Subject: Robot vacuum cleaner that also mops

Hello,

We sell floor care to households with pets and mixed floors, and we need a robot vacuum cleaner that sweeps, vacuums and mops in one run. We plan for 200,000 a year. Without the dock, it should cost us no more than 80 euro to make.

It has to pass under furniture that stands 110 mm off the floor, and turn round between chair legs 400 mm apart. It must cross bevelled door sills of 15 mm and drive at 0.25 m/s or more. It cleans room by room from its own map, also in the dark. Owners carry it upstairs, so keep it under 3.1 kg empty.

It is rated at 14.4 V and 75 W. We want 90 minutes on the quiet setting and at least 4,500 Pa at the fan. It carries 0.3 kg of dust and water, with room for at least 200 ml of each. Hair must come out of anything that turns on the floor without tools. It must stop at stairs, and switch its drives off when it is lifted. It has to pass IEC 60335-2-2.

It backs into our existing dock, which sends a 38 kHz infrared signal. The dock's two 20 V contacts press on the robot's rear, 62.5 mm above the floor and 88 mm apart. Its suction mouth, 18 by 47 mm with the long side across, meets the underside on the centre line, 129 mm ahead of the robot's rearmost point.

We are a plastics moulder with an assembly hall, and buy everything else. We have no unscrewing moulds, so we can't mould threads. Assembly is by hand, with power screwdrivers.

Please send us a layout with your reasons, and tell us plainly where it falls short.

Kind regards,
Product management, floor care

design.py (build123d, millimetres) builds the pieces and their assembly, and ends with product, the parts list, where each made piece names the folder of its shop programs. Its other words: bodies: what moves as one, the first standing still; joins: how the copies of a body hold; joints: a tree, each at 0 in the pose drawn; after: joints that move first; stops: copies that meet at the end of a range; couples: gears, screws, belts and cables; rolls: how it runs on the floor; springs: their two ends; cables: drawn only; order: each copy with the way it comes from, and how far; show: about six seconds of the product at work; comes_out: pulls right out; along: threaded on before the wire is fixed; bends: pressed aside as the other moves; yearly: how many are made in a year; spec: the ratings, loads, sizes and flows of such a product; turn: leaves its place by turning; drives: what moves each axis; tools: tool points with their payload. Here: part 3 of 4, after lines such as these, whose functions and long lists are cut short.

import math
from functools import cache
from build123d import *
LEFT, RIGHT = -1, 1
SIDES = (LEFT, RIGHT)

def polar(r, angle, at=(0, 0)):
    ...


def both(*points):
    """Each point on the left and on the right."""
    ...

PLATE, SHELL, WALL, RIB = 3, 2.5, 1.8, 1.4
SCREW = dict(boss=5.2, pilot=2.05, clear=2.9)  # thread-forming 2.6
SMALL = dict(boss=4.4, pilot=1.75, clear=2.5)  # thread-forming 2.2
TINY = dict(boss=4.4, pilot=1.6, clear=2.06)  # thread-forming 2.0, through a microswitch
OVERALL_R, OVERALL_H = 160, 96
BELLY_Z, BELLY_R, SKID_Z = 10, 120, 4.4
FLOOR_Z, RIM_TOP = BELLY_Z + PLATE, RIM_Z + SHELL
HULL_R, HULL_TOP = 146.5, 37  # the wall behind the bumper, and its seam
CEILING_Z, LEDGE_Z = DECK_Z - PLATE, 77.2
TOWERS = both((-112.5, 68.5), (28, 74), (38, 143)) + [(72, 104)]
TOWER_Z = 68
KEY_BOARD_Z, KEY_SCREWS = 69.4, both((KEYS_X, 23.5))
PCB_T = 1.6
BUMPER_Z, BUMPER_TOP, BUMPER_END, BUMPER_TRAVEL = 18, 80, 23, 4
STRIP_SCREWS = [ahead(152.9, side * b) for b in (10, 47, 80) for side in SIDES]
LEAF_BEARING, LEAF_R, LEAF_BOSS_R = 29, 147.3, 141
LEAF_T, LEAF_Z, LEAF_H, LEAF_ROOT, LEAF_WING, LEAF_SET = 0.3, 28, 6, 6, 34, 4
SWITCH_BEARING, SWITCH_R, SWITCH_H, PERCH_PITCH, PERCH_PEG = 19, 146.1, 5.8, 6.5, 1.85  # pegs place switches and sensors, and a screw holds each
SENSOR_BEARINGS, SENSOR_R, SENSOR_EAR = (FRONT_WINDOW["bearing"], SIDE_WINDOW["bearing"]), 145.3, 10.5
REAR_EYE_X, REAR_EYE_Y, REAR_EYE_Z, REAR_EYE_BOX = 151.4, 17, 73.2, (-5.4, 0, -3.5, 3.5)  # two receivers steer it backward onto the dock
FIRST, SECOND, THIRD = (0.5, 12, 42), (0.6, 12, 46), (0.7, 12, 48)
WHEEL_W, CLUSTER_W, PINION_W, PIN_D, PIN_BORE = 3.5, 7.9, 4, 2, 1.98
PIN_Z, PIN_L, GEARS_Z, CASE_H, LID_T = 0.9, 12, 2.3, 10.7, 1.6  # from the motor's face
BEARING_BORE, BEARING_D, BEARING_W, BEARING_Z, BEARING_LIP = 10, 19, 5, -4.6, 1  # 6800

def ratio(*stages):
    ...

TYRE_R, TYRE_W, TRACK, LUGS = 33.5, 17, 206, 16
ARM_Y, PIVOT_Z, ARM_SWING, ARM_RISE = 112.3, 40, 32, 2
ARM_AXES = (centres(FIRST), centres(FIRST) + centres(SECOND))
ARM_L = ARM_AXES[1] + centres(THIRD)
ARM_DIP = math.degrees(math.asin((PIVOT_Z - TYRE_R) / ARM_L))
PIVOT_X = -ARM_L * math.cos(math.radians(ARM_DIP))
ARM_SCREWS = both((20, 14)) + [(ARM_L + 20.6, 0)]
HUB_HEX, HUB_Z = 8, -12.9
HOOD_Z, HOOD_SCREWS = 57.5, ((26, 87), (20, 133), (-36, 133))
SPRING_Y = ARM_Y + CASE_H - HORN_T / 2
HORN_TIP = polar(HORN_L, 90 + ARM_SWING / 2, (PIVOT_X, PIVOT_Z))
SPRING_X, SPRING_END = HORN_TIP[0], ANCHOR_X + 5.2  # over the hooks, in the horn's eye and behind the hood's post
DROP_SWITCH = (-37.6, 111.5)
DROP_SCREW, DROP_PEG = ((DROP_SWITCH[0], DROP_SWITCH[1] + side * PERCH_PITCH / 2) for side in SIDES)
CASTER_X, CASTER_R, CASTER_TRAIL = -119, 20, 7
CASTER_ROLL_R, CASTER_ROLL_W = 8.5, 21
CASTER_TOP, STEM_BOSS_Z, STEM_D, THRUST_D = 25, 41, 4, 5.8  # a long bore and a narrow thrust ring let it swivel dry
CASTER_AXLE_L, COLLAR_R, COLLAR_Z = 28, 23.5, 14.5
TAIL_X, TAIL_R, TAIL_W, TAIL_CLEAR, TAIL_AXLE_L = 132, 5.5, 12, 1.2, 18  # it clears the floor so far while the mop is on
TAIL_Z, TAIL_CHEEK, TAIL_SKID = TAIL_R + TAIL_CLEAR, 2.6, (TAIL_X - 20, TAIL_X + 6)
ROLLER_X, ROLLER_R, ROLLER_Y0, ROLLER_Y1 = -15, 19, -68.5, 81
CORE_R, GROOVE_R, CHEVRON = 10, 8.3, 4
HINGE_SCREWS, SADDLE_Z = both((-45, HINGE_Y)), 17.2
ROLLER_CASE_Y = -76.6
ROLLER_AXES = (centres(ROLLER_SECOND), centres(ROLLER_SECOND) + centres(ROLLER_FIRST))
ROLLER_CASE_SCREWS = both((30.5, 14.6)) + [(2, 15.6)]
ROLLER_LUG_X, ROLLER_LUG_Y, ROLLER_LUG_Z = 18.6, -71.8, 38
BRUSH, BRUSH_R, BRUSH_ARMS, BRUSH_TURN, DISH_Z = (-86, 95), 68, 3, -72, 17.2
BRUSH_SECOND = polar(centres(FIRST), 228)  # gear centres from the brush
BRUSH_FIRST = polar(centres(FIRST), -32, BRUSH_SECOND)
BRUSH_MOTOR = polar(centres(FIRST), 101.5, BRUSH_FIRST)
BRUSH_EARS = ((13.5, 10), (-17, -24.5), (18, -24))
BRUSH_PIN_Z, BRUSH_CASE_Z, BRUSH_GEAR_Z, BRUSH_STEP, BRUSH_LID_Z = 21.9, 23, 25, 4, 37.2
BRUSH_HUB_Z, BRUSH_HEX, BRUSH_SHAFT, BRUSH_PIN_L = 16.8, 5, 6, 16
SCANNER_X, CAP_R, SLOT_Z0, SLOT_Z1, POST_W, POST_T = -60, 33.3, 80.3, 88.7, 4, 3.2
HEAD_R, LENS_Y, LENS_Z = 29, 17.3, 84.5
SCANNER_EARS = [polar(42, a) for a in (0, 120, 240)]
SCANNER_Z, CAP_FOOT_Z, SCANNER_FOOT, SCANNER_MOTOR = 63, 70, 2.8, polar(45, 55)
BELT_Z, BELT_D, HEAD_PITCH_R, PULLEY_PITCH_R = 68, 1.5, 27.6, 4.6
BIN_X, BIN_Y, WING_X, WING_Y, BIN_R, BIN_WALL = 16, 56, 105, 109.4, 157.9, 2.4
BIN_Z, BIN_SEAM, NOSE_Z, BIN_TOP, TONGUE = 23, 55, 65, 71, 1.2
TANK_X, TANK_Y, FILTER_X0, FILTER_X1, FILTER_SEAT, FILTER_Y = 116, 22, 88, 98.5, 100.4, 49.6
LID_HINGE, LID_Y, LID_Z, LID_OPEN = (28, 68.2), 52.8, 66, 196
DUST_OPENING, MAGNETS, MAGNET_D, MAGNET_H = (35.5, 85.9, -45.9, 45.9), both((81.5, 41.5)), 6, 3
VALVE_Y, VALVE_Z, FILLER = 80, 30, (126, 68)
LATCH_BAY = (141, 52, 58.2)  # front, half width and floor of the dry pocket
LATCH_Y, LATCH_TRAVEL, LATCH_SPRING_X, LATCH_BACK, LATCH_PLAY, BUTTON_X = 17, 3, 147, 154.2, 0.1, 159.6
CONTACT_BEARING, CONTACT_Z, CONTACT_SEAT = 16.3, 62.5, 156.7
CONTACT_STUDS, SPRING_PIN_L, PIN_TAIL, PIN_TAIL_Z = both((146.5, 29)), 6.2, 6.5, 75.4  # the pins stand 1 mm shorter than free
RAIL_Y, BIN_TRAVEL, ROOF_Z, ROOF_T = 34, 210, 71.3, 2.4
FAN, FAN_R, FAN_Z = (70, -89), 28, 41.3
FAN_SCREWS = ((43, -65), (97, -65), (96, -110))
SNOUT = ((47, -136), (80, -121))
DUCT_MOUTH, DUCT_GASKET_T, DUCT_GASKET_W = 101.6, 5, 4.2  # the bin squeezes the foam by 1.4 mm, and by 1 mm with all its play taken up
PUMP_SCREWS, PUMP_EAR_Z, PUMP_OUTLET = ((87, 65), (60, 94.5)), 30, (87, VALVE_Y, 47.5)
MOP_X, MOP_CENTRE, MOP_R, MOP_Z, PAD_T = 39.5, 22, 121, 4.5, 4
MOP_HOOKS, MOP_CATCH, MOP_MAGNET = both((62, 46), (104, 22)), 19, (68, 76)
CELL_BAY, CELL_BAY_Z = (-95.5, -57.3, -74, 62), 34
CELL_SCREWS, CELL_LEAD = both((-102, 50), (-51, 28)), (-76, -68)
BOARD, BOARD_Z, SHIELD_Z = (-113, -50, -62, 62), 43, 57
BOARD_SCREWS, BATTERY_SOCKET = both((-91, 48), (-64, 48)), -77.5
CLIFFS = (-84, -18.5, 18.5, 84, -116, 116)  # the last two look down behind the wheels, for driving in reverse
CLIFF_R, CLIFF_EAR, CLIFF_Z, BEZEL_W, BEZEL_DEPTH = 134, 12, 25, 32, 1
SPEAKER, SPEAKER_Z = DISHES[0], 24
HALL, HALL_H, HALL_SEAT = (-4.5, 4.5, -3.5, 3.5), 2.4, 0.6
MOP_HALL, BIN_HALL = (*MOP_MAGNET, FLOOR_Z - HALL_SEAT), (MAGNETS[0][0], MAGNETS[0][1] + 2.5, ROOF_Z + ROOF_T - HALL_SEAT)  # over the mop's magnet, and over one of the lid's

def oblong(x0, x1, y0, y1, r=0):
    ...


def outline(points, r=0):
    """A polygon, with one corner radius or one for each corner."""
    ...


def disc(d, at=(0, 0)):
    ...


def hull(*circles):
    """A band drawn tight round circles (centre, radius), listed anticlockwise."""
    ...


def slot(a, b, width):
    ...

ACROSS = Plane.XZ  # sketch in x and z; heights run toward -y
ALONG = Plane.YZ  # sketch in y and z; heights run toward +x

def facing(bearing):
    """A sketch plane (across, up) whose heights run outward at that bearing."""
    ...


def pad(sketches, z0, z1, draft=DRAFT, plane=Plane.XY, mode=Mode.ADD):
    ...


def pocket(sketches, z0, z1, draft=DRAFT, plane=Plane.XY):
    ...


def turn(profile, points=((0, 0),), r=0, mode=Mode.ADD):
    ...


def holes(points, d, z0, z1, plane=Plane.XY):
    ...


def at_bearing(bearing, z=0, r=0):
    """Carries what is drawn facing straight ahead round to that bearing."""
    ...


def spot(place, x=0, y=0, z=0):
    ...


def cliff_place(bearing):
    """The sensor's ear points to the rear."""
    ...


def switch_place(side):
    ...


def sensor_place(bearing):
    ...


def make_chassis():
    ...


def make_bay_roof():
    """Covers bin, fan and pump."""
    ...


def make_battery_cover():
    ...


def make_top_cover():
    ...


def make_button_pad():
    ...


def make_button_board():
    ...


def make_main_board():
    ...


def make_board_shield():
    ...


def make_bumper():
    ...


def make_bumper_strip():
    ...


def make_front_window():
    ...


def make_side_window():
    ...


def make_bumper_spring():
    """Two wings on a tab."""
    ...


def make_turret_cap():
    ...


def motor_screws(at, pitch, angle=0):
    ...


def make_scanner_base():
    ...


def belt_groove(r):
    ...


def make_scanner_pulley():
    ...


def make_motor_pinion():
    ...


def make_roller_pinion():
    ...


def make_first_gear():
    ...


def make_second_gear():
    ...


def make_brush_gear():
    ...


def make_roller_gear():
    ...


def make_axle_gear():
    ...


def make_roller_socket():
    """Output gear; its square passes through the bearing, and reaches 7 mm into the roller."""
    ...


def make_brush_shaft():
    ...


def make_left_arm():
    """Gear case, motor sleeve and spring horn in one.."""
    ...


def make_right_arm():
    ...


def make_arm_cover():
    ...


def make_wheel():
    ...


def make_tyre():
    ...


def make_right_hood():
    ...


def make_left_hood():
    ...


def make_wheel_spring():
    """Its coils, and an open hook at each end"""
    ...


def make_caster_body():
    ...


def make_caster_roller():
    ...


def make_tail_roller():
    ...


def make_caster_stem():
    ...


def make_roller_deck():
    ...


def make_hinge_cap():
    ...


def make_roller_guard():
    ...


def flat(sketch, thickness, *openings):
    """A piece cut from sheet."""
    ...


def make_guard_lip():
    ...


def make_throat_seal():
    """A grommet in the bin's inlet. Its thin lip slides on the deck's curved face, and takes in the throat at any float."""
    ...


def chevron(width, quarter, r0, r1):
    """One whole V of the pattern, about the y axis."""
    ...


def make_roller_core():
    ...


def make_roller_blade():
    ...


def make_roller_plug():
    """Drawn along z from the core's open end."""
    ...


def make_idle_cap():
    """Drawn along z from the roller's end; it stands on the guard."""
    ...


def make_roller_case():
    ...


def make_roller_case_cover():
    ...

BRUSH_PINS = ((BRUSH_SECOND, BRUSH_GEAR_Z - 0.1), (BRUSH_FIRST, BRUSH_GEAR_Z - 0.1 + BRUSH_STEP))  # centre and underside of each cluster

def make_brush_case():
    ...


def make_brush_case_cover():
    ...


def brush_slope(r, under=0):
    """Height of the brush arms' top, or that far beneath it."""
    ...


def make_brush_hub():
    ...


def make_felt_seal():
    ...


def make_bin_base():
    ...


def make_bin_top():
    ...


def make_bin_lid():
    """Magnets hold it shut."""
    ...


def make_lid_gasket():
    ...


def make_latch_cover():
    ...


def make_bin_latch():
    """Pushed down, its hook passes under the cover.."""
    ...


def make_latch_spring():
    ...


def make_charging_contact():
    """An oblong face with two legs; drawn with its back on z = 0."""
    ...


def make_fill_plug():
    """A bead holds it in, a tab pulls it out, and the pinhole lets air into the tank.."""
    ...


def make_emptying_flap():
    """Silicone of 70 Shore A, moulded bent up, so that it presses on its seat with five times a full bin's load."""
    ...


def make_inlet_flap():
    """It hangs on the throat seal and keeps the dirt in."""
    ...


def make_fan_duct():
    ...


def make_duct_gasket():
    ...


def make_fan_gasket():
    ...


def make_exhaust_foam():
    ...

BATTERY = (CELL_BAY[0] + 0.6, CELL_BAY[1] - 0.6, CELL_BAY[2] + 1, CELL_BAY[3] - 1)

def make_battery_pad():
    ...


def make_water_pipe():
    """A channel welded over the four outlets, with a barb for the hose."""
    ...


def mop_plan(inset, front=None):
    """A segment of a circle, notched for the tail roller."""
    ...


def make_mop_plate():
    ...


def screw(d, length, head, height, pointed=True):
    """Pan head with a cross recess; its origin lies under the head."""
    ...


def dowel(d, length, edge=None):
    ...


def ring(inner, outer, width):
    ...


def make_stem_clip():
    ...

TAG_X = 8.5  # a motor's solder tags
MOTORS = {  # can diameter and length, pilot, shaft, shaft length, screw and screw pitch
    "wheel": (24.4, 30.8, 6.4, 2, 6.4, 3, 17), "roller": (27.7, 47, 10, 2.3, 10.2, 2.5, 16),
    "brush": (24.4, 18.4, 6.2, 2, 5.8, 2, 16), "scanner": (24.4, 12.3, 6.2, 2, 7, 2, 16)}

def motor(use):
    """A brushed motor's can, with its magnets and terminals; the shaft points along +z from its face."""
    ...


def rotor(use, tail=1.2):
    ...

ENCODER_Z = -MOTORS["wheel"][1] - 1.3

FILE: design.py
def make_encoder_board():
    with BuildPart() as board:
        pad(disc(21), ENCODER_Z, ENCODER_Z - 1, 0)
        pad(oblong(-5, 5, 5.5, 9), ENCODER_Z - 1, ENCODER_Z - 4, 0)
        pad(oblong(-1.5, 1.5, -7, -5.2), ENCODER_Z - 1, ENCODER_Z - 3, 0)
        pocket([disc(4), *(oblong(x - 0.2, x + 0.2, -1, 1) for x in (-TAG_X, TAG_X))], ENCODER_Z, ENCODER_Z - 1, 0)
    return board.part


def make_switch():
    with BuildPart() as body:
        pad(oblong(-3.1, 3.4, -6.4, 6.4), 0, SWITCH_H, 0)
        pad([oblong(3.4, 6.4, y - 0.2, y + 0.2) for y in (-5.1, 0, 5.1)], 2.4, 3.4, 0)
        holes(both((0, PERCH_PITCH / 2)), TINY["clear"], 0, SWITCH_H)
    return body.part


def make_switch_lever():
    with BuildPart() as lever:
        pad(outline([(-3.1, -6.2), (-3.1, -5.6), (-3.6, -5.6), (-6.3, 16), (-6.6, 15.95), (-3.75, -6.2)]), 1, SWITCH_H - 1, 0)
    return lever.part


def window_sensor(half, eyes):
    with BuildPart() as sensor:
        pad(oblong(-2, 5, -half, half, 1), 0, 23, 0)
        pad(oblong(5, 8, -3.5, 3.5), 8, 13, 0)
        pad(slot((3, 0), (SENSOR_EAR, 0), 5), 0, 1.6, 0)
        holes(both((0, PERCH_PITCH / 2)), 2, 0, 5)
        holes([(SENSOR_EAR, 0)], SMALL["clear"], 0, 2)
        holes(eyes, 4.6, -2, -1, ALONG)
    return sensor.part


def make_rear_receiver():
    """Drawn from its lens, which looks along +x."""
    with BuildPart() as receiver:
        pad(oblong(*REAR_EYE_BOX, 0.5), -1.4, CEILING_Z - REAR_EYE_Z, 0)
        pad(disc(2.2), 0, 0.8, 20, ALONG)
    return receiver.part


def make_hall_sensor():
    with BuildPart() as sensor:
        pad(oblong(*HALL), 0, 1, 0)
        pad([oblong(-0.7, 0.7, -1.5, 1.5), oblong(HALL[0], HALL[0] + 2, -2.4, 2.4)], 1, HALL_H, 0)
    return sensor.part


def make_cliff_sensor():
    with BuildPart() as sensor:
        pad(oblong(-2.8, 2.8, -7.8, 7.8, 1), -8.5, 3, 0)
        pad(slot((0, 5), (0, CLIFF_EAR), 5), 0, 1.6, 0)
        holes([(0, CLIFF_EAR)], SMALL["clear"], 0, 2)
        holes(both((0, 3.5)), 3.6, -8.5, -7.5)
    return sensor.part


def make_speaker():
    with BuildPart() as speaker:
        turn([(0, 0.5), (10, -1), (11.3, -1), (11.3, 0), (13, 0), (13, 2), (8, 3.5), (8, 6.5), (0, 6.5)])
    return speaker.part


def make_battery():
    """Four 18650 cells, two by two, in a sleeve, with a keyed socket on top."""
    x0, x1, y0, y1 = BATTERY
    with BuildPart() as pack:
        pad(oblong(x0, x1, FLOOR_Z, FLOOR_Z + 18.8, 9), -y0, -y1, 0, ACROSS)
        pad(oblong(CELL_LEAD[0] - 7, CELL_LEAD[0] + 7, CELL_LEAD[1] - 2.5, CELL_LEAD[1] + 2.5), FLOOR_Z + 18, CELL_BAY_Z + 2, 0)
    return pack.part


def make_scanner_head():
    z = SCANNER_Z + 3
    with BuildPart() as head:
        turn([(15.98, z), (HEAD_PITCH_R + 0.3, z), (HEAD_PITCH_R + 0.3, z + 4), (HEAD_R, z + 4.5), (HEAD_R, OVERALL_H - 4), (0, OVERALL_H - 4), (0, z + 9), (14.5, z + 9), (14.5, z + 7), (15.98, z + 7)],
             r=(0, 0, 0, 0, 1.5, 0, 0, 0, 0, 0))
        add(belt_groove(HEAD_PITCH_R), mode=Mode.SUBTRACT)
        holes([(side * LENS_Y, LENS_Z) for side in SIDES], 7.6, -HEAD_R, -18, ALONG)
    return head.part


def make_scanner_coil():
    """Its flange keeps the bearing on its seat."""
    top = SCANNER_Z + 10
    with BuildPart() as winding:
        turn([(1.5, SCANNER_Z + 1), (7.93, SCANNER_Z + 1), (8, top), (11, top), (11, top + 1), (1.5, top + 1)])
    return winding.part


def make_scanner_lens():
    with BuildPart() as lens:
        turn([(0, 0), (3.7, 0), (3.7, 2), (2.6, 2), (1.5, 2.6), (0, 2.8)])
    return lens.part


def make_scanner_laser():
    with BuildPart() as laser:
        turn([(0, 0), (3.2, 0), (3.2, 3.6), (2.9, 4), (1.9, 4), (1.3, 2.8), (0, 2.8)])
    return laser.part


def make_scanner_belt():
    path = hull(((0, 0), HEAD_PITCH_R), (SCANNER_MOTOR, PULLEY_PITCH_R)).outer_wire()
    with BuildPart() as belt:
        with BuildSketch(Plane(path @ 0, z_dir=path % 0)):
            Circle(BELT_D / 2)
        sweep(path=path)
    return belt.part


def fan_scroll(inset, beyond=0):
    a, b = (Vector(*p) for p in SNOUT)
    along = (b - a).normalized()
    out = Vector(along.Y, -along.X) * beyond
    mouth = [tuple(p)[:2] for p in (a + along * inset + out, b - along * inset + out)]
    return [disc(2 * (FAN_R - inset), FAN), outline([polar(FAN_R - inset - 0.1, 188, FAN), *mouth, polar(FAN_R - inset - 1, 258 if inset else 276, FAN)])]


def make_fan():
    z = FAN_Z + 1
    with BuildPart() as fan:
        pad(fan_scroll(0), z, 59, 0)
        pad([slot(at, ((at[0] * 2 + FAN[0]) / 3, (at[1] * 2 + FAN[1]) / 3), 6.4) for at in FAN_SCREWS], z, z + 2, 0)
        pad([disc(6.4, at) for at in FAN_SCREWS], FAN_Z, z, 0)
        turn([(0, 59), (18, 59), (17, 66), (0, 66)], [FAN])
        pad(outline([polar(17, 72 * k + 36, FAN) for k in range(5)], 3), 66, 67.6, 0)
        pad(oblong(FAN[0] - 16, FAN[0] - 10, FAN[1] - 5, FAN[1] + 5), 67.6, 71, 0)
        pocket(fan_scroll(1.5, 1), z + 1.5, 57.5, 0)
        holes([FAN], 19, z, z + 2)
        holes([FAN], 3.06, 57, 65)
        holes(FAN_SCREWS, SCREW["clear"], 40, 50)
    return fan.part


def make_impeller():
    """Nine backward blades; seen from above, it turns anticlockwise, as its scroll does."""
    blade = outline([polar(9.5, 0), polar(16, -30), polar(22.3, -52), polar(22.3, -49), polar(16, -26), polar(9.5, 6)])
    with BuildPart() as impeller:
        turn([(0, 49), (3, 50), (7, 55.5), (22.5, 55.5), (22.5, 56.8), (3, 56.8), (3, 57.4), (1.5, 57.4), (1.5, 64.9), (0, 64.9)])
        pad([Rot(0, 0, 40 * k) * blade for k in range(9)], 45, 55.5, 0)
    return impeller.part


def make_pump():
    y, z = VALVE_Y, VALVE_Z + 3
    with BuildPart() as pump:
        pad(disc(20, (y, z)), 51, 76, 0, ALONG)
        pad(oblong(y - 11, y + 11, z - 11, z + 11, 4), 76, 98, 0, ALONG)
        pad(disc(4, (y, VALVE_Z)), 98, WING_X + 4.5, 0, ALONG)
        pad(disc(3.2, PUMP_OUTLET[:2]), z, PUMP_OUTLET[2], 0)
        pad([slot(at, (at[0], y), 6) for at in PUMP_SCREWS], PUMP_EAR_Z, PUMP_EAR_Z + 2, 0)
        holes(PUMP_SCREWS, SCREW["clear"], 20, 40)
        holes([(y, VALVE_Z)], 2, PUMP_OUTLET[0] - 1, 120, ALONG)
        holes([PUMP_OUTLET[:2]], 1.6, VALVE_Z, 60)
    return pump.part


def make_tank_valve():
    """A grommet round the pump's nipple, closed by a slit diaphragm that the pump's suction opens."""
    with BuildPart() as valve:
        turn([(2.6, -1), (4.8, -1), (4.8, 0), (3.7, 0), (3.7, BIN_WALL), (4.1, BIN_WALL), (3.3, BIN_WALL + 1.4), (2.8, 5.8), (0, 5.8), (0, 5.3), (1.8, 5), (1.8, 0.5)])
        pocket([oblong(-1.5, 1.5, -0.05, 0.05), oblong(-0.05, 0.05, -1.5, 1.5)], 4.5, 6, 0)
    return valve.part


def make_filter_gasket():
    z0, z1 = BIN_Z + BIN_WALL, NOSE_Z
    return flat(oblong(-FILTER_Y, FILTER_Y, z0, z1), 3, oblong(3.4 - FILTER_Y, FILTER_Y - 3.4, z0 + 3.4, z1 - 3.4))


def make_filter():
    z0, z1, pitch = BIN_Z + BIN_WALL, NOSE_Z, 4
    folds = [(FILTER_X0 + (2 if k % 2 else 9), k * pitch / 2 - 48) for k in range(49)]
    with BuildPart() as cartridge:
        pad(oblong(-FILTER_Y, FILTER_Y, z0, z1), FILTER_X0, FILTER_X1, 0, ALONG)
        pocket([oblong(y - 15, y + 15, z0 + 2, z1 - 2) for y in (-32, 0, 32)], FILTER_X0, FILTER_X1, 0, ALONG)
        pad(outline(folds + [(x + 1.2, y) for x, y in folds[::-1]]), z0 + 1, z1 - 1, 0)
    return cartridge.part


def make_bristle_row():
    with BuildPart() as row:
        add(chevron(2.36, 0, GROOVE_R, ROLLER_R))
        pocket([oblong(-10, 10, y, y + 1.5) for y in range(-61, 76, 6)], CORE_R + 1.5, 25, 0)
    return row.part


def make_bristle_tuft():
    line = [(13, brush_slope(13, 1.8), 1.8), (27, brush_slope(27, 1.8), 1.8), (44, 3.6, 1.4), (BRUSH_R, 1, 0.9)]
    with BuildPart() as tuft:
        turn([(r, z) for r, z, _ in line] + [(r, z - t) for r, z, t in line[::-1]])
        pad(outline([(10, -1.8), (28, -1.8), (70, -6), (70, 6), (28, 1.8), (10, 1.8)]), 0, 20, 0, mode=Mode.INTERSECT)
        pocket([outline([(40, y * 0.45), (70, y - 0.3), (70, y + 0.3)]) for y in (-3.6, -1.2, 1.2, 3.6)], 0, 20, 0)
    return tuft.part


def make_spring_pin():
    """At its working height. Its lead is soldered to the tail before the barrel is pressed in."""
    with BuildPart() as pin:
        turn([(0, 0), (0.5, 0.1), (0.9, 0.6), (0.9, 1.5), (1.52, 1.5), (1.52, SPRING_PIN_L), (0, SPRING_PIN_L)])
        pad(disc(1, (0, PIN_TAIL_Z - BIN_TOP)), 0, -PIN_TAIL, 0, ALONG)
    return pin.part


# ======== Places

FLIP = Rot(180, 0, 0)
ARMS = [Plane((PIVOT_X, side * ARM_Y, PIVOT_Z), x_dir=(ARM_L * math.cos(math.radians(ARM_DIP)), 0, TYRE_R - PIVOT_Z), z_dir=(0, side, 0)).location for side in SIDES]
AXLES = [arm * Pos(ARM_L, 0, 0) for arm in ARMS]
ROLLER = Pos(ROLLER_X, 0, ROLLER_R)
ROLLER_CASE = Plane((ROLLER_X, ROLLER_CASE_Y, ROLLER_R), x_dir=(0, 0, 1), z_dir=(0, -1, 0)).location
ROLLER_MOTOR = ROLLER_CASE * Pos(ROLLER_AXES[1], 0, 0)
ROLLER_END = Plane((ROLLER_X, ROLLER_Y1 - 1.6, ROLLER_R), x_dir=(1, 0, 0), z_dir=(0, 1, 0)).location
IDLE_END = Plane((ROLLER_X, ROLLER_Y1, ROLLER_R), x_dir=(-1, 0, 0), z_dir=(0, 1, 0)).location
BRUSH_AT, SCANNER_AT, CASTER_AT = Pos(*BRUSH), Pos(SCANNER_X, 0), Pos(CASTER_X, 0)
BRUSH_MOTOR_AT = BRUSH_AT * Pos(*BRUSH_MOTOR, BRUSH_LID_Z + 1.7) * Rot(0, 0, 101.5) * FLIP
SCANNER_MOTOR_AT = SCANNER_AT * Pos(*SCANNER_MOTOR, SCANNER_Z) * Rot(0, 0, 55)
CASTER_AXLE = CASTER_AT * Pos(CASTER_TRAIL, 0, CASTER_ROLL_R) * Rot(90, 0, 0)
TAIL_AXLE = Pos(TAIL_X, 0, TAIL_Z) * Rot(90, 0, 0)
LASER_AT, LENS_AT = (SCANNER_AT * Pos(-18, side * LENS_Y, LENS_Z) * Rot(0, -90, 0) for side in (RIGHT, LEFT))
REAR_EYES = [Pos(REAR_EYE_X, side * REAR_EYE_Y, REAR_EYE_Z) for side in SIDES]
SWITCHES = [switch_place(side) for side in SIDES] + [Pos(DROP_SWITCH[0], -DROP_SWITCH[1], HOOD_Z + SWITCH_H) * FLIP, Pos(*DROP_SWITCH, HOOD_Z)]
LEAVES = [at_bearing(side * LEAF_BEARING) for side in SIDES]
CONTACTS = [facing(180 - side * CONTACT_BEARING).location * Pos(0, CONTACT_Z, CONTACT_SEAT) for side in SIDES]
SNOUT_AT = Plane((*((a + b) / 2 for a, b in zip(*SNOUT)), 0), x_dir=(SNOUT[1][0] - SNOUT[0][0], SNOUT[1][1] - SNOUT[0][1], 0), z_dir=(SNOUT[1][1] - SNOUT[0][1], SNOUT[0][0] - SNOUT[1][0], 0)).location


def meshed(wheel_turn, pinion_at, wheel_at):
    """How far a pinion of the side brush stands turned, to sit in its wheel's gap."""
    line = math.degrees(math.atan2(wheel_at[1] - pinion_at[1], wheel_at[0] - pinion_at[0]))
    return line + (line + 180 - wheel_turn) * ratio(FIRST)


BRUSH_TURNS = [meshed(BRUSH_TURN, BRUSH_SECOND, (0, 0))]
BRUSH_TURNS.append(meshed(BRUSH_TURNS[0], BRUSH_FIRST, BRUSH_SECOND))
BRUSH_TURNS.append(meshed(BRUSH_TURNS[1], BRUSH_MOTOR, BRUSH_FIRST))


def downward(points, z, place=Pos()):
    return [place * Pos(*at, z) for at in points]


def upward(points, z, place=Pos()):
    return [place * Pos(*at, z) * FLIP for at in points]

SCREWS = {  # hexagons carry the torque of the wheels, so that none reaches their screws
    "Screw 2.6x8": {
        "hoods": downward(both(*HOOD_SCREWS), PIVOT_Z + 2), "towers": upward(TOWERS, TOWER_Z - 2), "battery": upward(CELL_SCREWS, BELLY_Z + 0.8),
        "pump": downward(PUMP_SCREWS, PUMP_EAR_Z + 2),
        "leaves": [leaf * Pos(0.6 - LEAF_BOSS_R, 0, HULL_TOP + LEAF_T) for leaf in LEAVES], "board": downward(BOARD_SCREWS, BOARD_Z + PCB_T + 1.2),
        "roller case": downward([(ROLLER_X + side * ROLLER_LUG_X, ROLLER_LUG_Y) for side in SIDES], ROLLER_LUG_Z + 2.4),
        "left wheel": upward([(0, 0)], HUB_Z - 2, AXLES[0]), "right wheel": upward([(0, 0)], HUB_Z - 2, AXLES[1])},
    "Screw 2.6x10": {"fan": downward(FAN_SCREWS, FAN_Z + 3), "brush case": downward(BRUSH_EARS, BRUSH_LID_Z + 1.7, BRUSH_AT), "scanner": upward(SCANNER_EARS, CAP_FOOT_Z - SCANNER_FOOT, SCANNER_AT)},
    "Screw 2.2x6.5": {
        "left arm": downward(ARM_SCREWS, CASE_H + LID_T, ARMS[0]), "right arm": downward(ARM_SCREWS, CASE_H + LID_T, ARMS[1]),
        "roller cover": downward(ROLLER_CASE_SCREWS, CASE_H + LID_T, ROLLER_CASE), "hinges": downward(HINGE_SCREWS, SADDLE_Z + WALL),
        "strip": upward(STRIP_SCREWS, BUMPER_Z + 0.9), "keys": upward(KEY_SCREWS, KEY_BOARD_Z),
        "cliffs": [cliff_place(b) * Pos(0, CLIFF_EAR, 1.6) for b in CLIFFS], "sensors": [sensor_place(b) * Pos(SENSOR_EAR, 0, 1.6) for b in SENSOR_BEARINGS]},
    "Screw 2x10": {"bumper switches": [switch_place(side) * Pos(0, -PERCH_PITCH / 2, SWITCH_H) for side in SIDES], "drop switches": downward(both(DROP_SCREW), HOOD_Z + SWITCH_H)},
    # The motors' screws come with thread-locking compound
    "Screw M3x5": {"left motor": downward(motor_screws((0, 0), 17, 90), WALL, ARMS[0]), "right motor": downward(motor_screws((0, 0), 17, 90), WALL, ARMS[1])},
    "Screw M2.5x5": {"roller motor": downward(motor_screws((0, 0), 16, 90), WALL, ROLLER_MOTOR)},
    "Screw M2x4": {"brush motor": downward(motor_screws((0, 0), 16, 90), 1.7, BRUSH_MOTOR_AT), "scanner motor": downward(motor_screws((0, 0), 16, 90), 2, SCANNER_MOTOR_AT)}}


def screwed(kind, shape):
    return [place * shape for places in SCREWS[kind].values() for place in places]


def screws(use):
    """The names of the screws that have this use."""
    kind = next(k for k in SCREWS if use in SCREWS[k])
    uses = [u for u, places in SCREWS[kind].items() for _ in places]
    return [f"{kind}-{k + 1}" for k, u in enumerate(uses) if u == use]


def copies(places, shape):
    return [place * shape for place in places]


if __name__ == "__main__":
    assembly = Compound(children=[
        Pos() * make_chassis(),  # Chassis-1
        Pos() * make_top_cover(),  # Top cover-1
        Pos() * make_bay_roof(),  # Bay roof-1
        Pos() * make_battery_cover(),  # Battery cover-1
        Pos() * make_battery(),  # Battery-1
        Pos(0, 0, FLOOR_Z + 18.8) * make_battery_pad(),  # Battery pad-1
        Pos(0, 0, BOARD_Z) * make_main_board(),  # Main board-1
        Pos() * make_board_shield(),  # Board shield-1
        Pos(0, 0, KEY_BOARD_Z) * make_button_board(),  # Button board-1
        Pos() * make_button_pad(),  # Button pad-1
        Pos() * make_bumper(),  # Bumper-1
        Pos() * make_bumper_strip(),  # Bumper strip-1
        Pos() * make_front_window(),  # Front window-1
        Pos() * make_side_window(),  # Side window-1
        *copies(LEAVES, make_bumper_spring()),  # Bumper spring
        *copies(SWITCHES, make_switch()),  # Switch
        *copies(SWITCHES, make_switch_lever()),  # Switch lever
        sensor_place(SENSOR_BEARINGS[0]) * window_sensor(14, [(-9, 14), (9, 14)]),  # Dock receiver-1
        sensor_place(SENSOR_BEARINGS[1]) * window_sensor(6, [(0, 9), (0, 18)]),  # Wall sensor-1
        *copies(map(cliff_place, CLIFFS), make_cliff_sensor()),  # Cliff sensor
        *copies(REAR_EYES, make_rear_receiver()),  # Rear receiver
        *copies([Pos(*MOP_HALL), Pos(*BIN_HALL)], make_hall_sensor()),  # Hall sensor
        Pos(*SPEAKER, SPEAKER_Z) * make_speaker(),  # Speaker-1
        SCANNER_AT * make_turret_cap(),  # Turret cap-1
        SCANNER_AT * make_scanner_base(),  # Scanner base-1
        SCANNER_AT * make_scanner_head(),  # Scanner head-1
        LENS_AT * make_scanner_lens(),  # Scanner lens-1
        LASER_AT * make_scanner_laser(),  # Scanner laser-1
        SCANNER_AT * Pos(0, 0, SCANNER_Z + 3) * ring(20, 23.8, 7),  # Scanner bearing inner-1
        SCANNER_AT * Pos(0, 0, SCANNER_Z + 3) * ring(24.3, 32, 7),  # Scanner bearing outer-1
        SCANNER_AT * make_scanner_coil(),  # Scanner coil-1
        SCANNER_MOTOR_AT * motor("scanner"),  # Scanner motor-1
        SCANNER_MOTOR_AT * rotor("scanner"),  # Scanner rotor-1
        SCANNER_AT * Pos(*SCANNER_MOTOR) * make_scanner_pulley(),  # Scanner pulley-1
        SCANNER_AT * Pos(0, 0, BELT_Z) * make_scanner_belt(),  # Scanner belt-1
        ARMS[0] * make_left_arm(),  # Left arm-1
        ARMS[1] * make_right_arm(),  # Right arm-1
        *copies(ARMS, make_arm_cover()),  # Arm cover
        *copies(ARMS, motor("wheel")),  # Wheel motor
        *copies(ARMS, rotor("wheel", 5)),  # Wheel rotor
        *copies([ARMS[0], ARMS[1] * Rot(0, 0, 180)], make_encoder_board()),  # Encoder board
        *copies([arm * Pos(0, 0, ENCODER_Z - 3.6) for arm in ARMS], ring(2, 9, 2)),  # Encoder magnet
        *copies([*(arm * Pos(0, 0, GEARS_Z - 0.1) for arm in ARMS), BRUSH_AT * Pos(*BRUSH_MOTOR, BRUSH_LID_Z - 0.1) * Rot(0, 0, BRUSH_TURNS[2]) * FLIP], make_motor_pinion()),  # Motor pinion
        *copies([arm * Pos(ARM_AXES[0], 0, GEARS_Z) for arm in ARMS], make_first_gear()),  # First gear
        *copies([arm * Pos(ARM_AXES[1], 0, GEARS_Z + CLUSTER_W) * FLIP for arm in ARMS], make_second_gear()),  # Second gear
        *copies(AXLES, make_axle_gear()),  # Axle gear
        *copies([*(arm * Pos(x, 0, PIN_Z) for arm in ARMS for x in ARM_AXES), ROLLER_CASE * Pos(ROLLER_AXES[0], 0, PIN_Z)], dowel(PIN_D, PIN_L)),  # Gear pin
        *copies([place * Pos(0, 0, BEARING_Z) for place in (*AXLES, ROLLER_CASE)], ring(BEARING_BORE, 12.9, BEARING_W)),  # Bearing inner
        *copies([place * Pos(0, 0, BEARING_Z) for place in (*AXLES, ROLLER_CASE)], ring(13.4, BEARING_D, BEARING_W)),  # Bearing outer
        *copies(AXLES, make_wheel()),  # Wheel
        *copies(AXLES, make_tyre()),  # Tyre
        Pos() * make_left_hood(),  # Left hood-1
        Pos() * make_right_hood(),  # Right hood-1
        *copies([Pos(SPRING_X, side * SPRING_Y, HORN_TIP[1]) * Rot(0, 90, 90) for side in SIDES], make_wheel_spring()),  # Wheel spring
        CASTER_AT * make_caster_body(),  # Caster body-1
        CASTER_AT * make_caster_stem(),  # Caster stem-1
        CASTER_AT * Pos(0, 0, STEM_BOSS_Z + 0.17) * make_stem_clip(),  # Stem clip-1
        CASTER_AXLE * make_caster_roller(),  # Caster roller-1
        CASTER_AXLE * Pos(0, 0, -CASTER_AXLE_L / 2) * dowel(3, CASTER_AXLE_L),  # Caster axle-1
        TAIL_AXLE * make_tail_roller(),  # Tail roller-1
        TAIL_AXLE * Pos(0, 0, -TAIL_AXLE_L / 2) * dowel(PIN_D, TAIL_AXLE_L),  # Tail axle-1
        Pos() * make_roller_deck(),  # Roller deck-1
        *copies(downward(HINGE_SCREWS, SADDLE_Z), make_hinge_cap()),  # Hinge cap
        Pos() * make_roller_guard(),  # Roller guard-1
        Pos(ROLLER_X + 16.5, 0, 0) * Plane((0, 0, 0), x_dir=(0, 0, 1), z_dir=(-1, 0, 0)).location * Pos(0, 0, -1) * make_guard_lip(),  # Guard lip-1
        ROLLER * make_roller_core(),  # Roller core-1
        *copies([ROLLER * Rot(0, a, 0) for a in (90, 270)], make_roller_blade()),  # Roller blade
        *copies([ROLLER * Rot(0, a, 0) for a in (0, 180)], make_bristle_row()),  # Bristle row
        ROLLER_END * make_roller_plug(),  # Roller plug-1
        IDLE_END * make_idle_cap(),  # Idle cap-1
        ROLLER_CASE * make_roller_case(),  # Roller case-1
        ROLLER_CASE * make_roller_case_cover(),  # Roller case cover-1
        ROLLER_CASE * make_roller_socket(),  # Roller socket-1
        ROLLER_CASE * Pos(ROLLER_AXES[0], 0, GEARS_Z + CLUSTER_W) * Rot(0, 180, 0) * make_roller_gear(),  # Roller gear-1
        ROLLER_MOTOR * Pos(0, 0, GEARS_Z + CLUSTER_W - PINION_W) * Rot(0, 0, 180) * make_roller_pinion(),  # Roller pinion-1
        ROLLER_MOTOR * motor("roller"),  # Roller motor-1
        ROLLER_MOTOR * rotor("roller"),  # Roller rotor-1
        BRUSH_AT * make_brush_case(),  # Brush case-1
        BRUSH_AT * make_brush_case_cover(),  # Brush case cover-1
        BRUSH_MOTOR_AT * motor("brush"),  # Brush motor-1
        BRUSH_MOTOR_AT * rotor("brush"),  # Brush rotor-1
        *copies([BRUSH_AT * Pos(*at, z + CLUSTER_W) * Rot(0, 0, a) * FLIP for (at, z), a in zip(BRUSH_PINS, BRUSH_TURNS)], make_brush_gear()),  # Brush gear
        *copies([BRUSH_AT * Pos(*at, BRUSH_PIN_Z) for at, _ in BRUSH_PINS], dowel(PIN_D, BRUSH_PIN_L)),  # Brush pin
        BRUSH_AT * Rot(0, 0, BRUSH_TURN) * make_brush_shaft(),  # Brush shaft-1
        BRUSH_AT * Rot(0, 0, BRUSH_TURN) * make_brush_hub(),  # Brush hub-1
        *copies([BRUSH_AT * Rot(0, 0, BRUSH_TURN + k * 360 / BRUSH_ARMS) for k in range(BRUSH_ARMS)], make_bristle_tuft()),  # Bristle tuft
        BRUSH_AT * Pos(0, 0, BRUSH_HUB_Z) * make_felt_seal(),  # Felt seal-1
        Pos() * make_bin_base(),  # Bin base-1
        Pos() * make_bin_top(),  # Bin top-1
        Pos() * make_bin_lid(),  # Bin lid-1
        Pos(0, 0, NOSE_Z - 0.5) * make_lid_gasket(),  # Lid gasket-1
        *copies([Pos(LID_HINGE[0], side * (BIN_Y - 0.9), LID_HINGE[1]) * Rot(side * 90, 0, 0) for side in SIDES], dowel(PIN_D, 10)),  # Lid pin
        *copies(downward(MAGNETS, LID_Z - MAGNET_H - 0.05) + downward(MAGNETS, LID_Z + 0.05) + downward([MOP_MAGNET], BELLY_Z - 0.1 - MAGNET_H), dowel(MAGNET_D, MAGNET_H, 0.15)),  # Magnet
        Pos() * make_filter(),  # Filter-1
        Pos(FILTER_X1, 0, 0) * ALONG.location * make_filter_gasket(),  # Filter gasket-1
        Pos() * make_throat_seal(),  # Throat seal-1
        Pos() * make_latch_cover(),  # Latch cover-1
        Pos() * make_bin_latch(),  # Bin latch-1
        Pos(LATCH_SPRING_X, 0, LATCH_BAY[2]) * make_latch_spring(),  # Latch spring-1
        *copies(CONTACTS, make_charging_contact()),  # Charging contact
        *copies(downward(CONTACT_STUDS, BIN_TOP - 5), dowel(4, 5)),  # Contact stud
        *copies(downward(CONTACT_STUDS, BIN_TOP), make_spring_pin()),  # Spring pin
        Pos(*FILLER) * make_fill_plug(),  # Fill plug-1
        Pos(WING_X + 0.26, VALVE_Y, VALVE_Z) * Rot(0, 90, 0) * make_tank_valve(),  # Tank valve-1
        Pos() * make_emptying_flap(),  # Emptying flap-1
        Pos() * make_inlet_flap(),  # Inlet flap-1
        Pos() * make_fan_duct(),  # Fan duct-1
        Pos(DUCT_MOUTH, 0, 0) * ALONG.location * make_duct_gasket(),  # Duct gasket-1
        Pos(*FAN, FAN_Z) * make_fan_gasket(),  # Fan gasket-1
        Pos() * make_fan(),  # Fan-1
        Pos(*FAN) * make_impeller(),  # Impeller-1
        SNOUT_AT * make_exhaust_foam(),  # Exhaust foam-1
        Pos() * make_pump(),  # Pump-1
        Pos() * make_water_pipe(),  # Water pipe-1
        Pos() * make_mop_plate(),  # Mop plate-1
        Pos(0, 0, PAD_T) * flat(mop_plan(14, 14), MOP_Z - PAD_T),  # Hook tape-1
        Pos() * flat(mop_plan(9, 1), PAD_T),  # Mop pad-1
        *screwed("Screw 2.6x8", screw(2.6, 8, 4.9, 2.16)),  # Screw 2.6x8
        *screwed("Screw 2.6x10", screw(2.6, 10, 4.9, 2.16)),  # Screw 2.6x10
        *screwed("Screw 2.2x6.5", screw(2.2, 6.5, 4.2, 1.83)),  # Screw 2.2x6.5
        *screwed("Screw 2x10", screw(2, 10, 3.8, 1.66)),  # Screw 2x10
        *screwed("Screw M3x5", screw(3, 5, 5.6, 2.4, False)),  # Screw M3x5
        *screwed("Screw M2.5x5", screw(2.5, 5, 5, 2.1, False)),  # Screw M2.5x5
        *screwed("Screw M2x4", screw(2, 4, 4, 1.6, False)),  # Screw M2x4
    ])


# ======== Wiring.

SOCKET_Z = BOARD_Z + PCB_T + 2.4
SOCKETS = {  # edge of the main board, place along it, JST series, poles; the battery's, the charge lead's, the fan's, the keys' and the scanner's plugs fit no other socket
    "speaker": ("left", -103, "GH", 2), "left wheel": ("left", -91.8, "PH", 6), "battery": ("left", BATTERY_SOCKET, "VH", 3), "left drop": ("left", -65.5, "GH", 2), "bin": ("left", -56.5, "GH", 3),
    "wall": ("right", -101.5, "GH", 3), "brush": ("right", -90.5, "PH", 2), "right wheel": ("right", -77.5, "PH", 6), "right drop": ("right", -65.5, "GH", 2), "mop": ("right", -56.5, "GH", 3),
    "left cliff": ("front", -54, "GH", 4), "front left cliff": ("front", -44, "GH", 3), "left bumper": ("front", -21, "GH", 2), "dock": ("front", -7, "GH", 4),
    "keys": ("front", 7, "GH", 5), "right bumper": ("front", 21, "GH", 2), "front right cliff": ("front", 44, "GH", 3), "right cliff": ("front", 54, "GH", 4),
    "fan": ("rear", -36, "XH", 4), "roller": ("rear", -24.5, "PH", 2), "charge": ("rear", -15.5, "XH", 2), "scanner": ("rear", -2, "GH", 6),
    "rear dock": ("rear", 11, "GH", 4), "pump": ("rear", 51, "PH", 2)}


def mouth(name):
    """Where a socket opens, and which way."""
    edge, u = SOCKETS[name][:2]
    return {"left": ((u, BOARD[2]), (0, -1)), "right": ((u, BOARD[3]), (0, 1)), "front": ((BOARD[0], u), (-1, 0)), "rear": ((BOARD[1], u), (1, 0))}[edge]


def cable(d, colour, *points, start=None, end=None):
    """Points lie on the frame, unless they name their body first."""
    stops = [p if isinstance(p[0], str) else ("frame", *p) for p in points]
    places = [Vector(*s[1:]) for s in stops]
    legs = [(b - a).normalized() for a, b in zip(places, places[1:])]
    ways = [Vector(*start) if start else legs[0], *(a + b for a, b in zip(legs, legs[1:])), Vector(*end) if end else legs[-1]]
    return {"d": d, "finish": colour, "through": [[s[0], list(p), list(w.normalized())] for s, p, w in zip(stops, places, ways)]}


def lead(socket, d, colour, *points, end=None, aside=0):
    """A wire from a socket of the main board, that far aside of its way."""
    ((x, y), (u, v)), depth = mouth(socket), 8 if SOCKETS[socket][2] == "VH" else 1
    wire, across = cable(d, colour, (x - depth * u, y - depth * v, SOCKET_Z), *points, start=(u, v, 0), end=end), Vector(-v, u)
    for stop in wire["through"]:
        across = (across - Vector(*stop[2]) * across.dot(Vector(*stop[2]))).normalized()
        stop[1] = list(Vector(*stop[1]) + across * aside)
    return wire


def loom(socket, d, colour, *points, end=None, terminals=None):
    """Feed and return side by side; signal cores lie with the feed. They part for two terminals, or end in one plug."""
    pair = [lead(socket, d, finish, *points, *([terminals[k]] if terminals else []), end=end, aside=(k - 0.5) * d) for k, finish in enumerate((colour, "black plastic"))]
    for wire, terminal in zip(pair, terminals or ()):
        wire["through"][-1][1] = list(terminal[-3:])
    return pair


def motor_tags(place, use, *body):
    return [(*body, *spot(place, side * TAG_X, 0, -MOTORS[use][1] - 2.8)) for side in SIDES]


def switch_tags(k):
    return [spot(SWITCHES[k], 6.3, side * 5.1, 2.9) for side in SIDES]


BATTERY_WAY = [(-78, -76, 50.5), (-80, -92, 57), (-81, -102, 49), (-79, -92, 40.5), (-77, -79, 40.5), (*CELL_LEAD, CELL_BAY_Z + 2)]


def over_roof(y):
    return [(x, y, (ROOF_Z + ROOF_T + CEILING_Z) / 2) for x in (20, 32, 75, 120, 132)]


# Every lead to the top cover has a bight, so that it is plugged in with the cover held 80 mm above its seat
CHARGE_BIGHTS = ([(-40, -15, 50), (-28, -5, 52), (-18, 9, 56), (-7, 9, 60), (0, -6, 64), (3, -20, 71), (9, -27.5, 75)],
                 [(-40, -13, 52), (-30, -3, 56), (-20, 14, 59.5), (-14, 36, 60), (-8, 52, 62), (0, 48, 67), (3, 37, 72.5), (9, 30.5, 75)])
EYE_BIGHTS = ([(-40, 11, 48.5), (-27, 15, 50), (-14, 24, 55), (-4, 22, 62), (1, 6, 67), (4, -8, 72), (9, -15.5, 75)],
              [(-40, 13, 48.5), (-27, 19, 48.5), (-14, 32, 51), (-5, 42, 57), (2, 36, 64), (3, 24, 71), (9, 18, 75)])


def wheel_looms(side, name, k):
    s = side
    return [*loom(f"{name} wheel", 1.6, "red plastic", (mouth(f"{name} wheel")[0][0] + 3, s * 69, 54 if side > 0 else 57), (-63, s * 76, 63), (f"{name} arm", -50.4, s * 77.7, 49), end=(0, 0, -1)),
            *loom(f"{name} drop", 1, "yellow plastic", (-62, s * 70, 52), (-44, s * 82, 65), (-31, s * 96, 67.5), terminals=switch_tags(k + 2), end=(0, s, -1)),
            *loom(f"{name} bumper", 1, "yellow plastic", (-122, s * 22.5, 47), (-129, s * 25, 48), (-133, s * 36, 47), terminals=switch_tags(k), end=(0, 0.3 * s, -1)),
            *loom(f"front {name} cliff", 1.2, "blue plastic", (-122, s * 43.5, 44), (-126.6, s * 42.6, 36), spot(cliff_place(s * CLIFFS[2]), z=3), end=(0, 0, -1)),
            *loom(f"{name} cliff", 1.2, "blue plastic", (-120.5, s * 58, 51), (-121, s * 70, 59), (-108, s * 86, 64), (-80, s * 109, 64), (-62, s * 127, 61), (-42, s * 135, 54), (-19, s * 134, 40), spot(cliff_place(s * CLIFFS[3]), z=3), end=(0, 0, -1)),
            # The rear cliff sensor's wires go on from the side one's
            *(cable(1.2, finish, spot(cliff_place(s * CLIFFS[3]), y=5.6 - 1.2 * n, z=3), (3, s * 137, 34 + 1.2 * n), (20, s * 139, 34 + 1.2 * n), (37, s * 133.5, 34 + 1.2 * n), (49, s * 127.5, 34 + 1.2 * n),
                    spot(cliff_place(s * CLIFFS[5]), y=1.2 * n - 0.6, z=3), start=UP, end=DOWN) for n, finish in enumerate(("blue plastic", "black plastic"))),
            cable(1.4, "red plastic", ("bin", *spot(CONTACTS[k], -2 * s, -2.9, -5.2)), ("bin", *CONTACT_STUDS[k], BIN_TOP - 5), start=(0, -s, 0), end=(0, -0.4 * s, 1)),
            lead("charge", 1.4, "red plastic" if side > 0 else "black plastic", *CHARGE_BIGHTS[k], *over_roof(CONTACT_STUDS[k][1]), (CONTACT_STUDS[k][0] - PIN_TAIL + 1, CONTACT_STUDS[k][1], PIN_TAIL_Z), end=AFT),
            *loom("rear dock", 1, "blue plastic", *EYE_BIGHTS[k], *over_roof(s * REAR_EYE_Y), spot(REAR_EYES[k], REAR_EYE_BOX[0], 0, 1.9), end=AFT)]


# ======== Product

DOWN, UP, FORE, AFT = (0, 0, -1), (0, 0, 1), (-1, 0, 0), (1, 0, 0)
WHITE, BLACK, GREY, SMOKED = "#f6f6f6 plastic", "black plastic", "#b9bbbd plastic", "#77797b plastic"


def made(name, material, finish, **more):
    return {name: {"folder": name.lower().replace(" ", "_"), "material": material, "finish": finish, **more}}


def bought(name, what, finish=None, grams=None, **more):
    return {name: {"bought": what, **({"finish": finish} if finish else {}), **({"grams": grams} if grams else {}), **more}}


def bought_motor(name, use, what, grams):
    thread, pitch = MOTORS[use][5:]
    threads = [{"male": False, "d": thread, "pitch": {2: 0.4, 2.5: 0.45, 3: 0.5}[thread], "from": [*at, 0], "to": [*at, -3.5]} for at in motor_screws((0, 0), pitch, 90)]
    return bought(f"{name} motor", what, "zinc steel", round(0.68 * grams), threads=threads) | bought(f"{name} rotor", what, "copper", round(0.32 * grams))


def hinge(name, on, at, axis, moves=None, **more):
    return {"name": name, "type": "hinge", "on": on, "moves": moves or name, "at": list(at), "axis": list(axis), **more}


def geared(follows, drive, stage, follower, driver):
    return {"follows": follows, "drive": drive, "ratio": -ratio(stage), "between": [follower, driver]}


def put(names, way=None, travel=40, **more):
    return {"put": [names] if isinstance(names, str) else list(names), **({"from": list(way), "travel": travel} if way else {}), **more}


def group(name, *steps):
    return {"group": name, "steps": list(steps)}


def numbered(name, *numbers):
    return [f"{name}-{k}" for k in numbers]


def wheel_module(side, name, k):
    """What the product says of one side: bodies, joins, joints, couples and steps."""
    n, arm, axis, inward, outward = k + 1, f"{name.title()} arm-1", (0, 1, 0), (0, -side, 0), (0, side, 0)
    pins = numbered("Gear pin", 2 * n - 1, 2 * n)
    own = lambda *pieces: [f"{p}-{n}" for p in pieces]
    on = f"{name} arm"
    return dict(
        bodies={on: [arm, *pins, *own("Arm cover", "Wheel motor", "Encoder board", "Bearing outer"), *screws(on), *screws(f"{name} motor")],
                f"{name} rotor": own("Wheel rotor", "Encoder magnet", "Motor pinion"), f"{name} first gear": own("First gear"), f"{name} second gear": own("Second gear"),
                f"{name} wheel": own("Axle gear", "Bearing inner", "Wheel", "Tyre") + screws(f"{name} wheel")},
        joins=[*([pin, arm, "press"] for pin in pins), [f"Bearing outer-{n}", arm, "press"], [*own("Motor pinion", "Wheel rotor"), "press"], [*own("Tyre", "Wheel"), "overmould"]],
        joints=[hinge(on, "frame", spot(ARMS[k]), axis, range=[-ARM_RISE, ARM_SWING], lifted=True), hinge(f"{name} wheel", on, spot(AXLES[k], z=-3), axis),
                hinge(f"{name} second gear", on, spot(ARMS[k], ARM_AXES[1], z=6), axis), hinge(f"{name} first gear", on, spot(ARMS[k], ARM_AXES[0], z=6), axis), hinge(f"{name} rotor", on, spot(ARMS[k]), axis)],
        couples=[geared(f"{name} second gear", f"{name} wheel", THIRD, *own("Second gear", "Axle gear")), geared(f"{name} first gear", f"{name} second gear", SECOND, *own("First gear", "Second gear")),
                 geared(f"{name} rotor", f"{name} first gear", FIRST, *own("Motor pinion", "First gear"))],
        stops=[{"joint": on, "at": a, "between": [arm, f"{name.title()} hood-1"]} for a in (-ARM_RISE, ARM_SWING)],
        springs=[{"copy": f"Wheel spring-{n}", "from": [on, [SPRING_X, side * SPRING_Y, HORN_TIP[1]]], "to": ["frame", [SPRING_END, side * SPRING_Y, HORN_TIP[1]]]}],
        bends=[[f"Switch lever-{n + 2}", arm], [f"Switch lever-{n}", "Bumper-1"], [f"Bumper spring-{n}", "Bumper-1"]],
        drives=[{"joint": f"{name} wheel", "by": own("Wheel motor", "Wheel rotor"), "rated": 0.15, "peak": 0.4, "speed": 492}],
        cables=wheel_looms(side, name, k),
        order=[group(f"{name} wheel", put(own("Wheel")), put(own("Tyre"), outward)),
               group(on, put(arm), put(own("Bearing outer", "Bearing inner"), outward), put(own("Wheel motor", "Wheel rotor", "Encoder board", "Encoder magnet"), inward, 50),
                     put(screws(f"{name} motor"), outward), put(own("Motor pinion"), outward), put(pins, outward), put(own("Axle gear"), outward), put(own("First gear"), outward),
                     put(own("Second gear"), outward), put(own("Arm cover"), outward), put(screws(on), outward), put(f"@{name} wheel", inward), put(screws(f"{name} wheel"), inward)),
               put(f"@{on}", UP, 90), put(f"{name.title()} hood-1", UP, 60)])


MODULES = [wheel_module(LEFT, "left", 0), wheel_module(RIGHT, "right", 1)]
of_wheels = lambda word: [item for module in MODULES for item in module[word]]
TO_LEFT, TO_RIGHT = (0, -1, 0), (0, 1, 0)
WHEEL_MOTOR = "brushed DC motor 370, 14.4 V 3 W, 4400 rpm, knurled shaft, with Hall encoder"
SCANNER_HEAD = "laser triangulation range head 360 deg, 5 V 1 W"
SWITCH = "long-lever microswitch 12.8 x 5.8 x 6.5, 30 V 0.1 A"
BLOWER = "brushless blower motor 14.4 V 40 W, 5000 Pa, with driver and rubber mounts"
FILTER = "pleated HEPA filter cartridge 99 x 40 x 10, with mesh prefilter and foam gasket"
MOP = "microfibre mop pad with self-adhesive hook-and-loop tape"

product = {
    "name": "Robot vacuum and mop with laser scanner",
    "yearly": 200000,
    "pieces": {
        **made("Chassis", "ABS", BLACK), **made("Top cover", "ABS", WHITE), **made("Bay roof", "ABS", BLACK), **made("Battery cover", "ABS", BLACK), **made("Battery pad", "foam", "black foam"),
        **made("Main board", "FR4", "green plastic"), **made("Board shield", "PP", "clear"), **made("Button board", "FR4", "green plastic"), **made("Button pad", "silicone", "#ececec plastic", flexible=True),
        **made("Bumper", "ABS", WHITE), **made("Bumper strip", "ABS", "#e2e2e0 plastic"), **made("Front window", "PC", BLACK), **made("Side window", "PC", BLACK),
        **made("Bumper spring", "stainless spring steel 301", "stainless steel", flexible=True),
        **made("Turret cap", "PC", WHITE), **made("Scanner base", "ABS", BLACK), **made("Scanner pulley", "acetal (POM)", WHITE),
        **made("Left arm", "PA6-GF30", GREY), **made("Right arm", "PA6-GF30", GREY), **made("Arm cover", "PA6", GREY), **made("Left hood", "ABS", BLACK), **made("Right hood", "ABS", BLACK),
        **made("Motor pinion", "PA6", "#e8dfc4 plastic"), **made("First gear", "acetal (POM)", WHITE), **made("Second gear", "PA6", "#e8dfc4 plastic"), **made("Axle gear", "acetal (POM)", WHITE),
        **made("Wheel", "ABS", BLACK), **made("Tyre", "TPE", "black rubber"), **made("Wheel spring", "spring steel", "steel"),
        **made("Caster body", "PA6", "#38393b plastic"), **made("Caster roller", "PA6", "#4a4b4d plastic"), **made("Caster stem", "cold-heading steel C10C", "zinc steel"),
        **made("Tail roller", "PA6", "#4a4b4d plastic"), **made("Inlet flap", "PP", GREY),
        **made("Roller deck", "ABS", BLACK), **made("Hinge cap", "acetal (POM)", WHITE), **made("Roller guard", "ABS", GREY), **made("Guard lip", "rubber NR", "#d8d8d8 plastic"),
        **made("Throat seal", "silicone", "black rubber"), **made("Roller core", "ABS", "#55575a plastic"), **made("Roller blade", "rubber NR", "#e0602c plastic"),
        **made("Roller plug", "PA6", "#e8dfc4 plastic"), **made("Idle cap", "acetal (POM)", GREY), **made("Roller case", "PA6-GF30", BLACK), **made("Roller case cover", "ABS", BLACK),
        **made("Roller socket", "acetal (POM)", WHITE), **made("Roller gear", "PA6", "#e8dfc4 plastic"), **made("Roller pinion", "acetal (POM)", WHITE),
        **made("Brush case", "acetal (POM)", GREY), **made("Brush case cover", "ABS", GREY), **made("Brush gear", "acetal (POM)", WHITE), **made("Brush shaft", "PA6", "#e8dfc4 plastic"),
        **made("Brush hub", "PA6", "#38393b plastic"), **made("Felt seal", "felt", "grey felt"),
        **made("Bin base", "PC", SMOKED), **made("Bin top", "PC", SMOKED), **made("Bin lid", "ABS", SMOKED), **made("Latch cover", "PC", SMOKED), **made("Lid gasket", "foam", "black foam"),
        **made("Bin latch", "acetal (POM)", GREY), **made("Latch spring", "stainless steel 304", "stainless steel"), **made("Charging contact", "brass C260", "nickel"),
        **made("Fill plug", "silicone", "dark grey plastic"), **made("Emptying flap", "silicone", "dark grey plastic"),
        **made("Fan duct", "ABS", BLACK), **made("Duct gasket", "foam", "black foam"), **made("Fan gasket", "foam", "black foam"), **made("Exhaust foam", "foam", "black foam"),
        **made("Water pipe", "ABS", WHITE), **made("Mop plate", "ABS", GREY),
        **bought("Battery", "lithium-ion pack 4S 18650, 14.4 V 3200 mAh, with protection board and thermistor", "blue plastic", 210),
        **bought_motor("Wheel", "wheel", WHEEL_MOTOR, 54), **bought("Encoder board", WHEEL_MOTOR, "green plastic", 2), **bought("Encoder magnet", WHEEL_MOTOR, BLACK, 1),
        **bought_motor("Roller", "roller", "brushed DC motor 395, 14.4 V 12 W, 9000 rpm, knurled shaft", 100),
        **bought_motor("Brush", "brush", "brushed DC motor 310, 14.4 V 1.5 W, 6400 rpm, knurled shaft", 29),
        **bought_motor("Scanner", "scanner", "brushed DC motor 300, 5 V 0.3 W, 1800 rpm, knurled shaft", 22),
        **bought("Scanner head", SCANNER_HEAD, BLACK, 62), **bought("Scanner lens", SCANNER_HEAD, "#39405c plastic", 0.3), **bought("Scanner laser", SCANNER_HEAD, "brass", 0.8),
        **bought("Scanner coil", "rotary power coil with optical data link and speed gate, 5 V 1.5 W", "copper", 7),
        **bought("Scanner belt", "round belt 1.5 x 180", "black rubber", 0.5, material="rubber NBR"),
        **bought("Scanner bearing inner", "BEARING 6804"), **bought("Scanner bearing outer", "BEARING 6804"), **bought("Bearing inner", "BEARING 6800"), **bought("Bearing outer", "BEARING 6800"),
        **bought("Fan", BLOWER, BLACK, 98), **bought("Impeller", BLOWER, GREY, 22),
        **bought("Pump", "peristaltic metering pump 14.4 V 1.5 W, 60 ml/min", WHITE, 48),
        **bought("Switch", SWITCH, BLACK, 0.6), **bought("Switch lever", SWITCH, "stainless steel", 0.1, material="stainless spring steel 301", flexible=True),
        **bought("Dock receiver", "twin infrared receiver module 38 kHz, 3.3 V", BLACK, 5), **bought("Wall sensor", "infrared distance sensor module, 3.3 V", BLACK, 3),
        **bought("Cliff sensor", "infrared reflective sensor module, 3.3 V", BLACK, 3), **bought("Speaker", "loudspeaker 26 mm, 8 ohm 1 W", BLACK, 8),
        **bought("Rear receiver", "side-looking infrared receiver module 38 kHz, 3.3 V", BLACK, 0.4), **bought("Hall sensor", "Hall switch module 9 x 7, 3.3 V, trips at 3 mT", "green plastic", 0.3),
        **bought("Spring pin", "right-angle spring-loaded contact pin, 3 across, 7.2 free, stroke 1.8, 2 A, with a barbed press-fit barrel and a solder tail", "gold", 0.2), **bought("Contact stud", "gold-plated contact pad 4 x 5, 2 A", "gold", 0.5),
        **bought("Filter", FILTER, WHITE, 16), **bought("Filter gasket", FILTER, "black foam", 0.2, material="foam"), **bought("Magnet", "MAGNET 6x3"),
        **bought("Tank valve", "silicone cross-slit valve for a 7 mm hole, opens at 3 kPa", "dark grey plastic", 0.2, material="silicone"),

        **bought("Bristle row", "nylon bristle strip 143 x 11", BLACK, 3, material="PA6"), **bought("Bristle tuft", "nylon bristle tuft 55 long", "#77797b plastic", 0.4, material="PA6", flexible=True),
        **bought("Mop pad", MOP, "#d9d9d4 plastic", 24, material="fabric"), **bought("Hook tape", MOP, WHITE, 6, material="fabric"),
        **bought("Gear pin", "ISO2338 2x12"), **bought("Brush pin", "ISO2338 2x16"), **bought("Stem clip", "DIN6799 3.2"),
        **bought("Lid pin", "stainless grooved pin ISO 8741 2 x 10", "stainless steel", 0.25),
        # The axles are plain where the rollers run; their knurled ends go in last
        **bought("Caster axle", "stainless axle pin 3 x 28, one end knurled over 3", "stainless steel", 1.5), **bought("Tail axle", "stainless axle pin 2 x 18, one end knurled over 2.5", "stainless steel", 0.4),
        **{kind: {"bought": kind.replace("Screw M", "ISO7045 M").replace("Screw", "TAPPING")} for kind in SCREWS}},
    "bodies": {
        "frame": ["Chassis-1"], **MODULES[0]["bodies"], **MODULES[1]["bodies"],
        "bumper": ["Bumper-1", "Bumper strip-1", "Front window-1", "Side window-1", *screws("strip")],
        "caster": ["Caster body-1", "Caster stem-1", "Stem clip-1", "Caster axle-1"], "caster roller": ["Caster roller-1"], "tail roller": ["Tail roller-1"],
        "roller deck": ["Roller deck-1", "Roller guard-1", "Guard lip-1", "Idle cap-1", "Roller case-1", "Roller case cover-1", "Roller motor-1", "Gear pin-5", "Bearing outer-3",
                        *screws("roller case"), *screws("roller cover"), *screws("roller motor")],
        "roller": ["Roller core-1", "Roller plug-1", "Roller socket-1", "Bearing inner-3", *numbered("Roller blade", 1, 2), *numbered("Bristle row", 1, 2)],
        "roller gear": ["Roller gear-1"], "roller rotor": ["Roller rotor-1", "Roller pinion-1"],
        "side brush": ["Brush shaft-1", "Brush hub-1", "Felt seal-1", *numbered("Bristle tuft", 1, 2, 3)],
        "brush second gear": ["Brush gear-1"], "brush first gear": ["Brush gear-2"], "brush rotor": ["Brush rotor-1", "Motor pinion-3"],
        "scanner": ["Scanner head-1", "Scanner bearing outer-1", "Scanner lens-1", "Scanner laser-1"], "scanner rotor": ["Scanner rotor-1", "Scanner pulley-1"], "fan": ["Impeller-1"],
        "bin": ["Bin base-1", "Bin top-1", "Filter-1", "Filter gasket-1", "Throat seal-1", "Latch cover-1", "Latch spring-1", "Fill plug-1", "Tank valve-1", "Emptying flap-1",
                *numbered("Charging contact", 1, 2), *numbered("Contact stud", 1, 2), *numbered("Magnet", 1, 2)],
        "lid": ["Bin lid-1", "Lid gasket-1", *numbered("Lid pin", 1, 2), *numbered("Magnet", 3, 4)], "latch": ["Bin latch-1"], "inlet flap": ["Inlet flap-1"]},
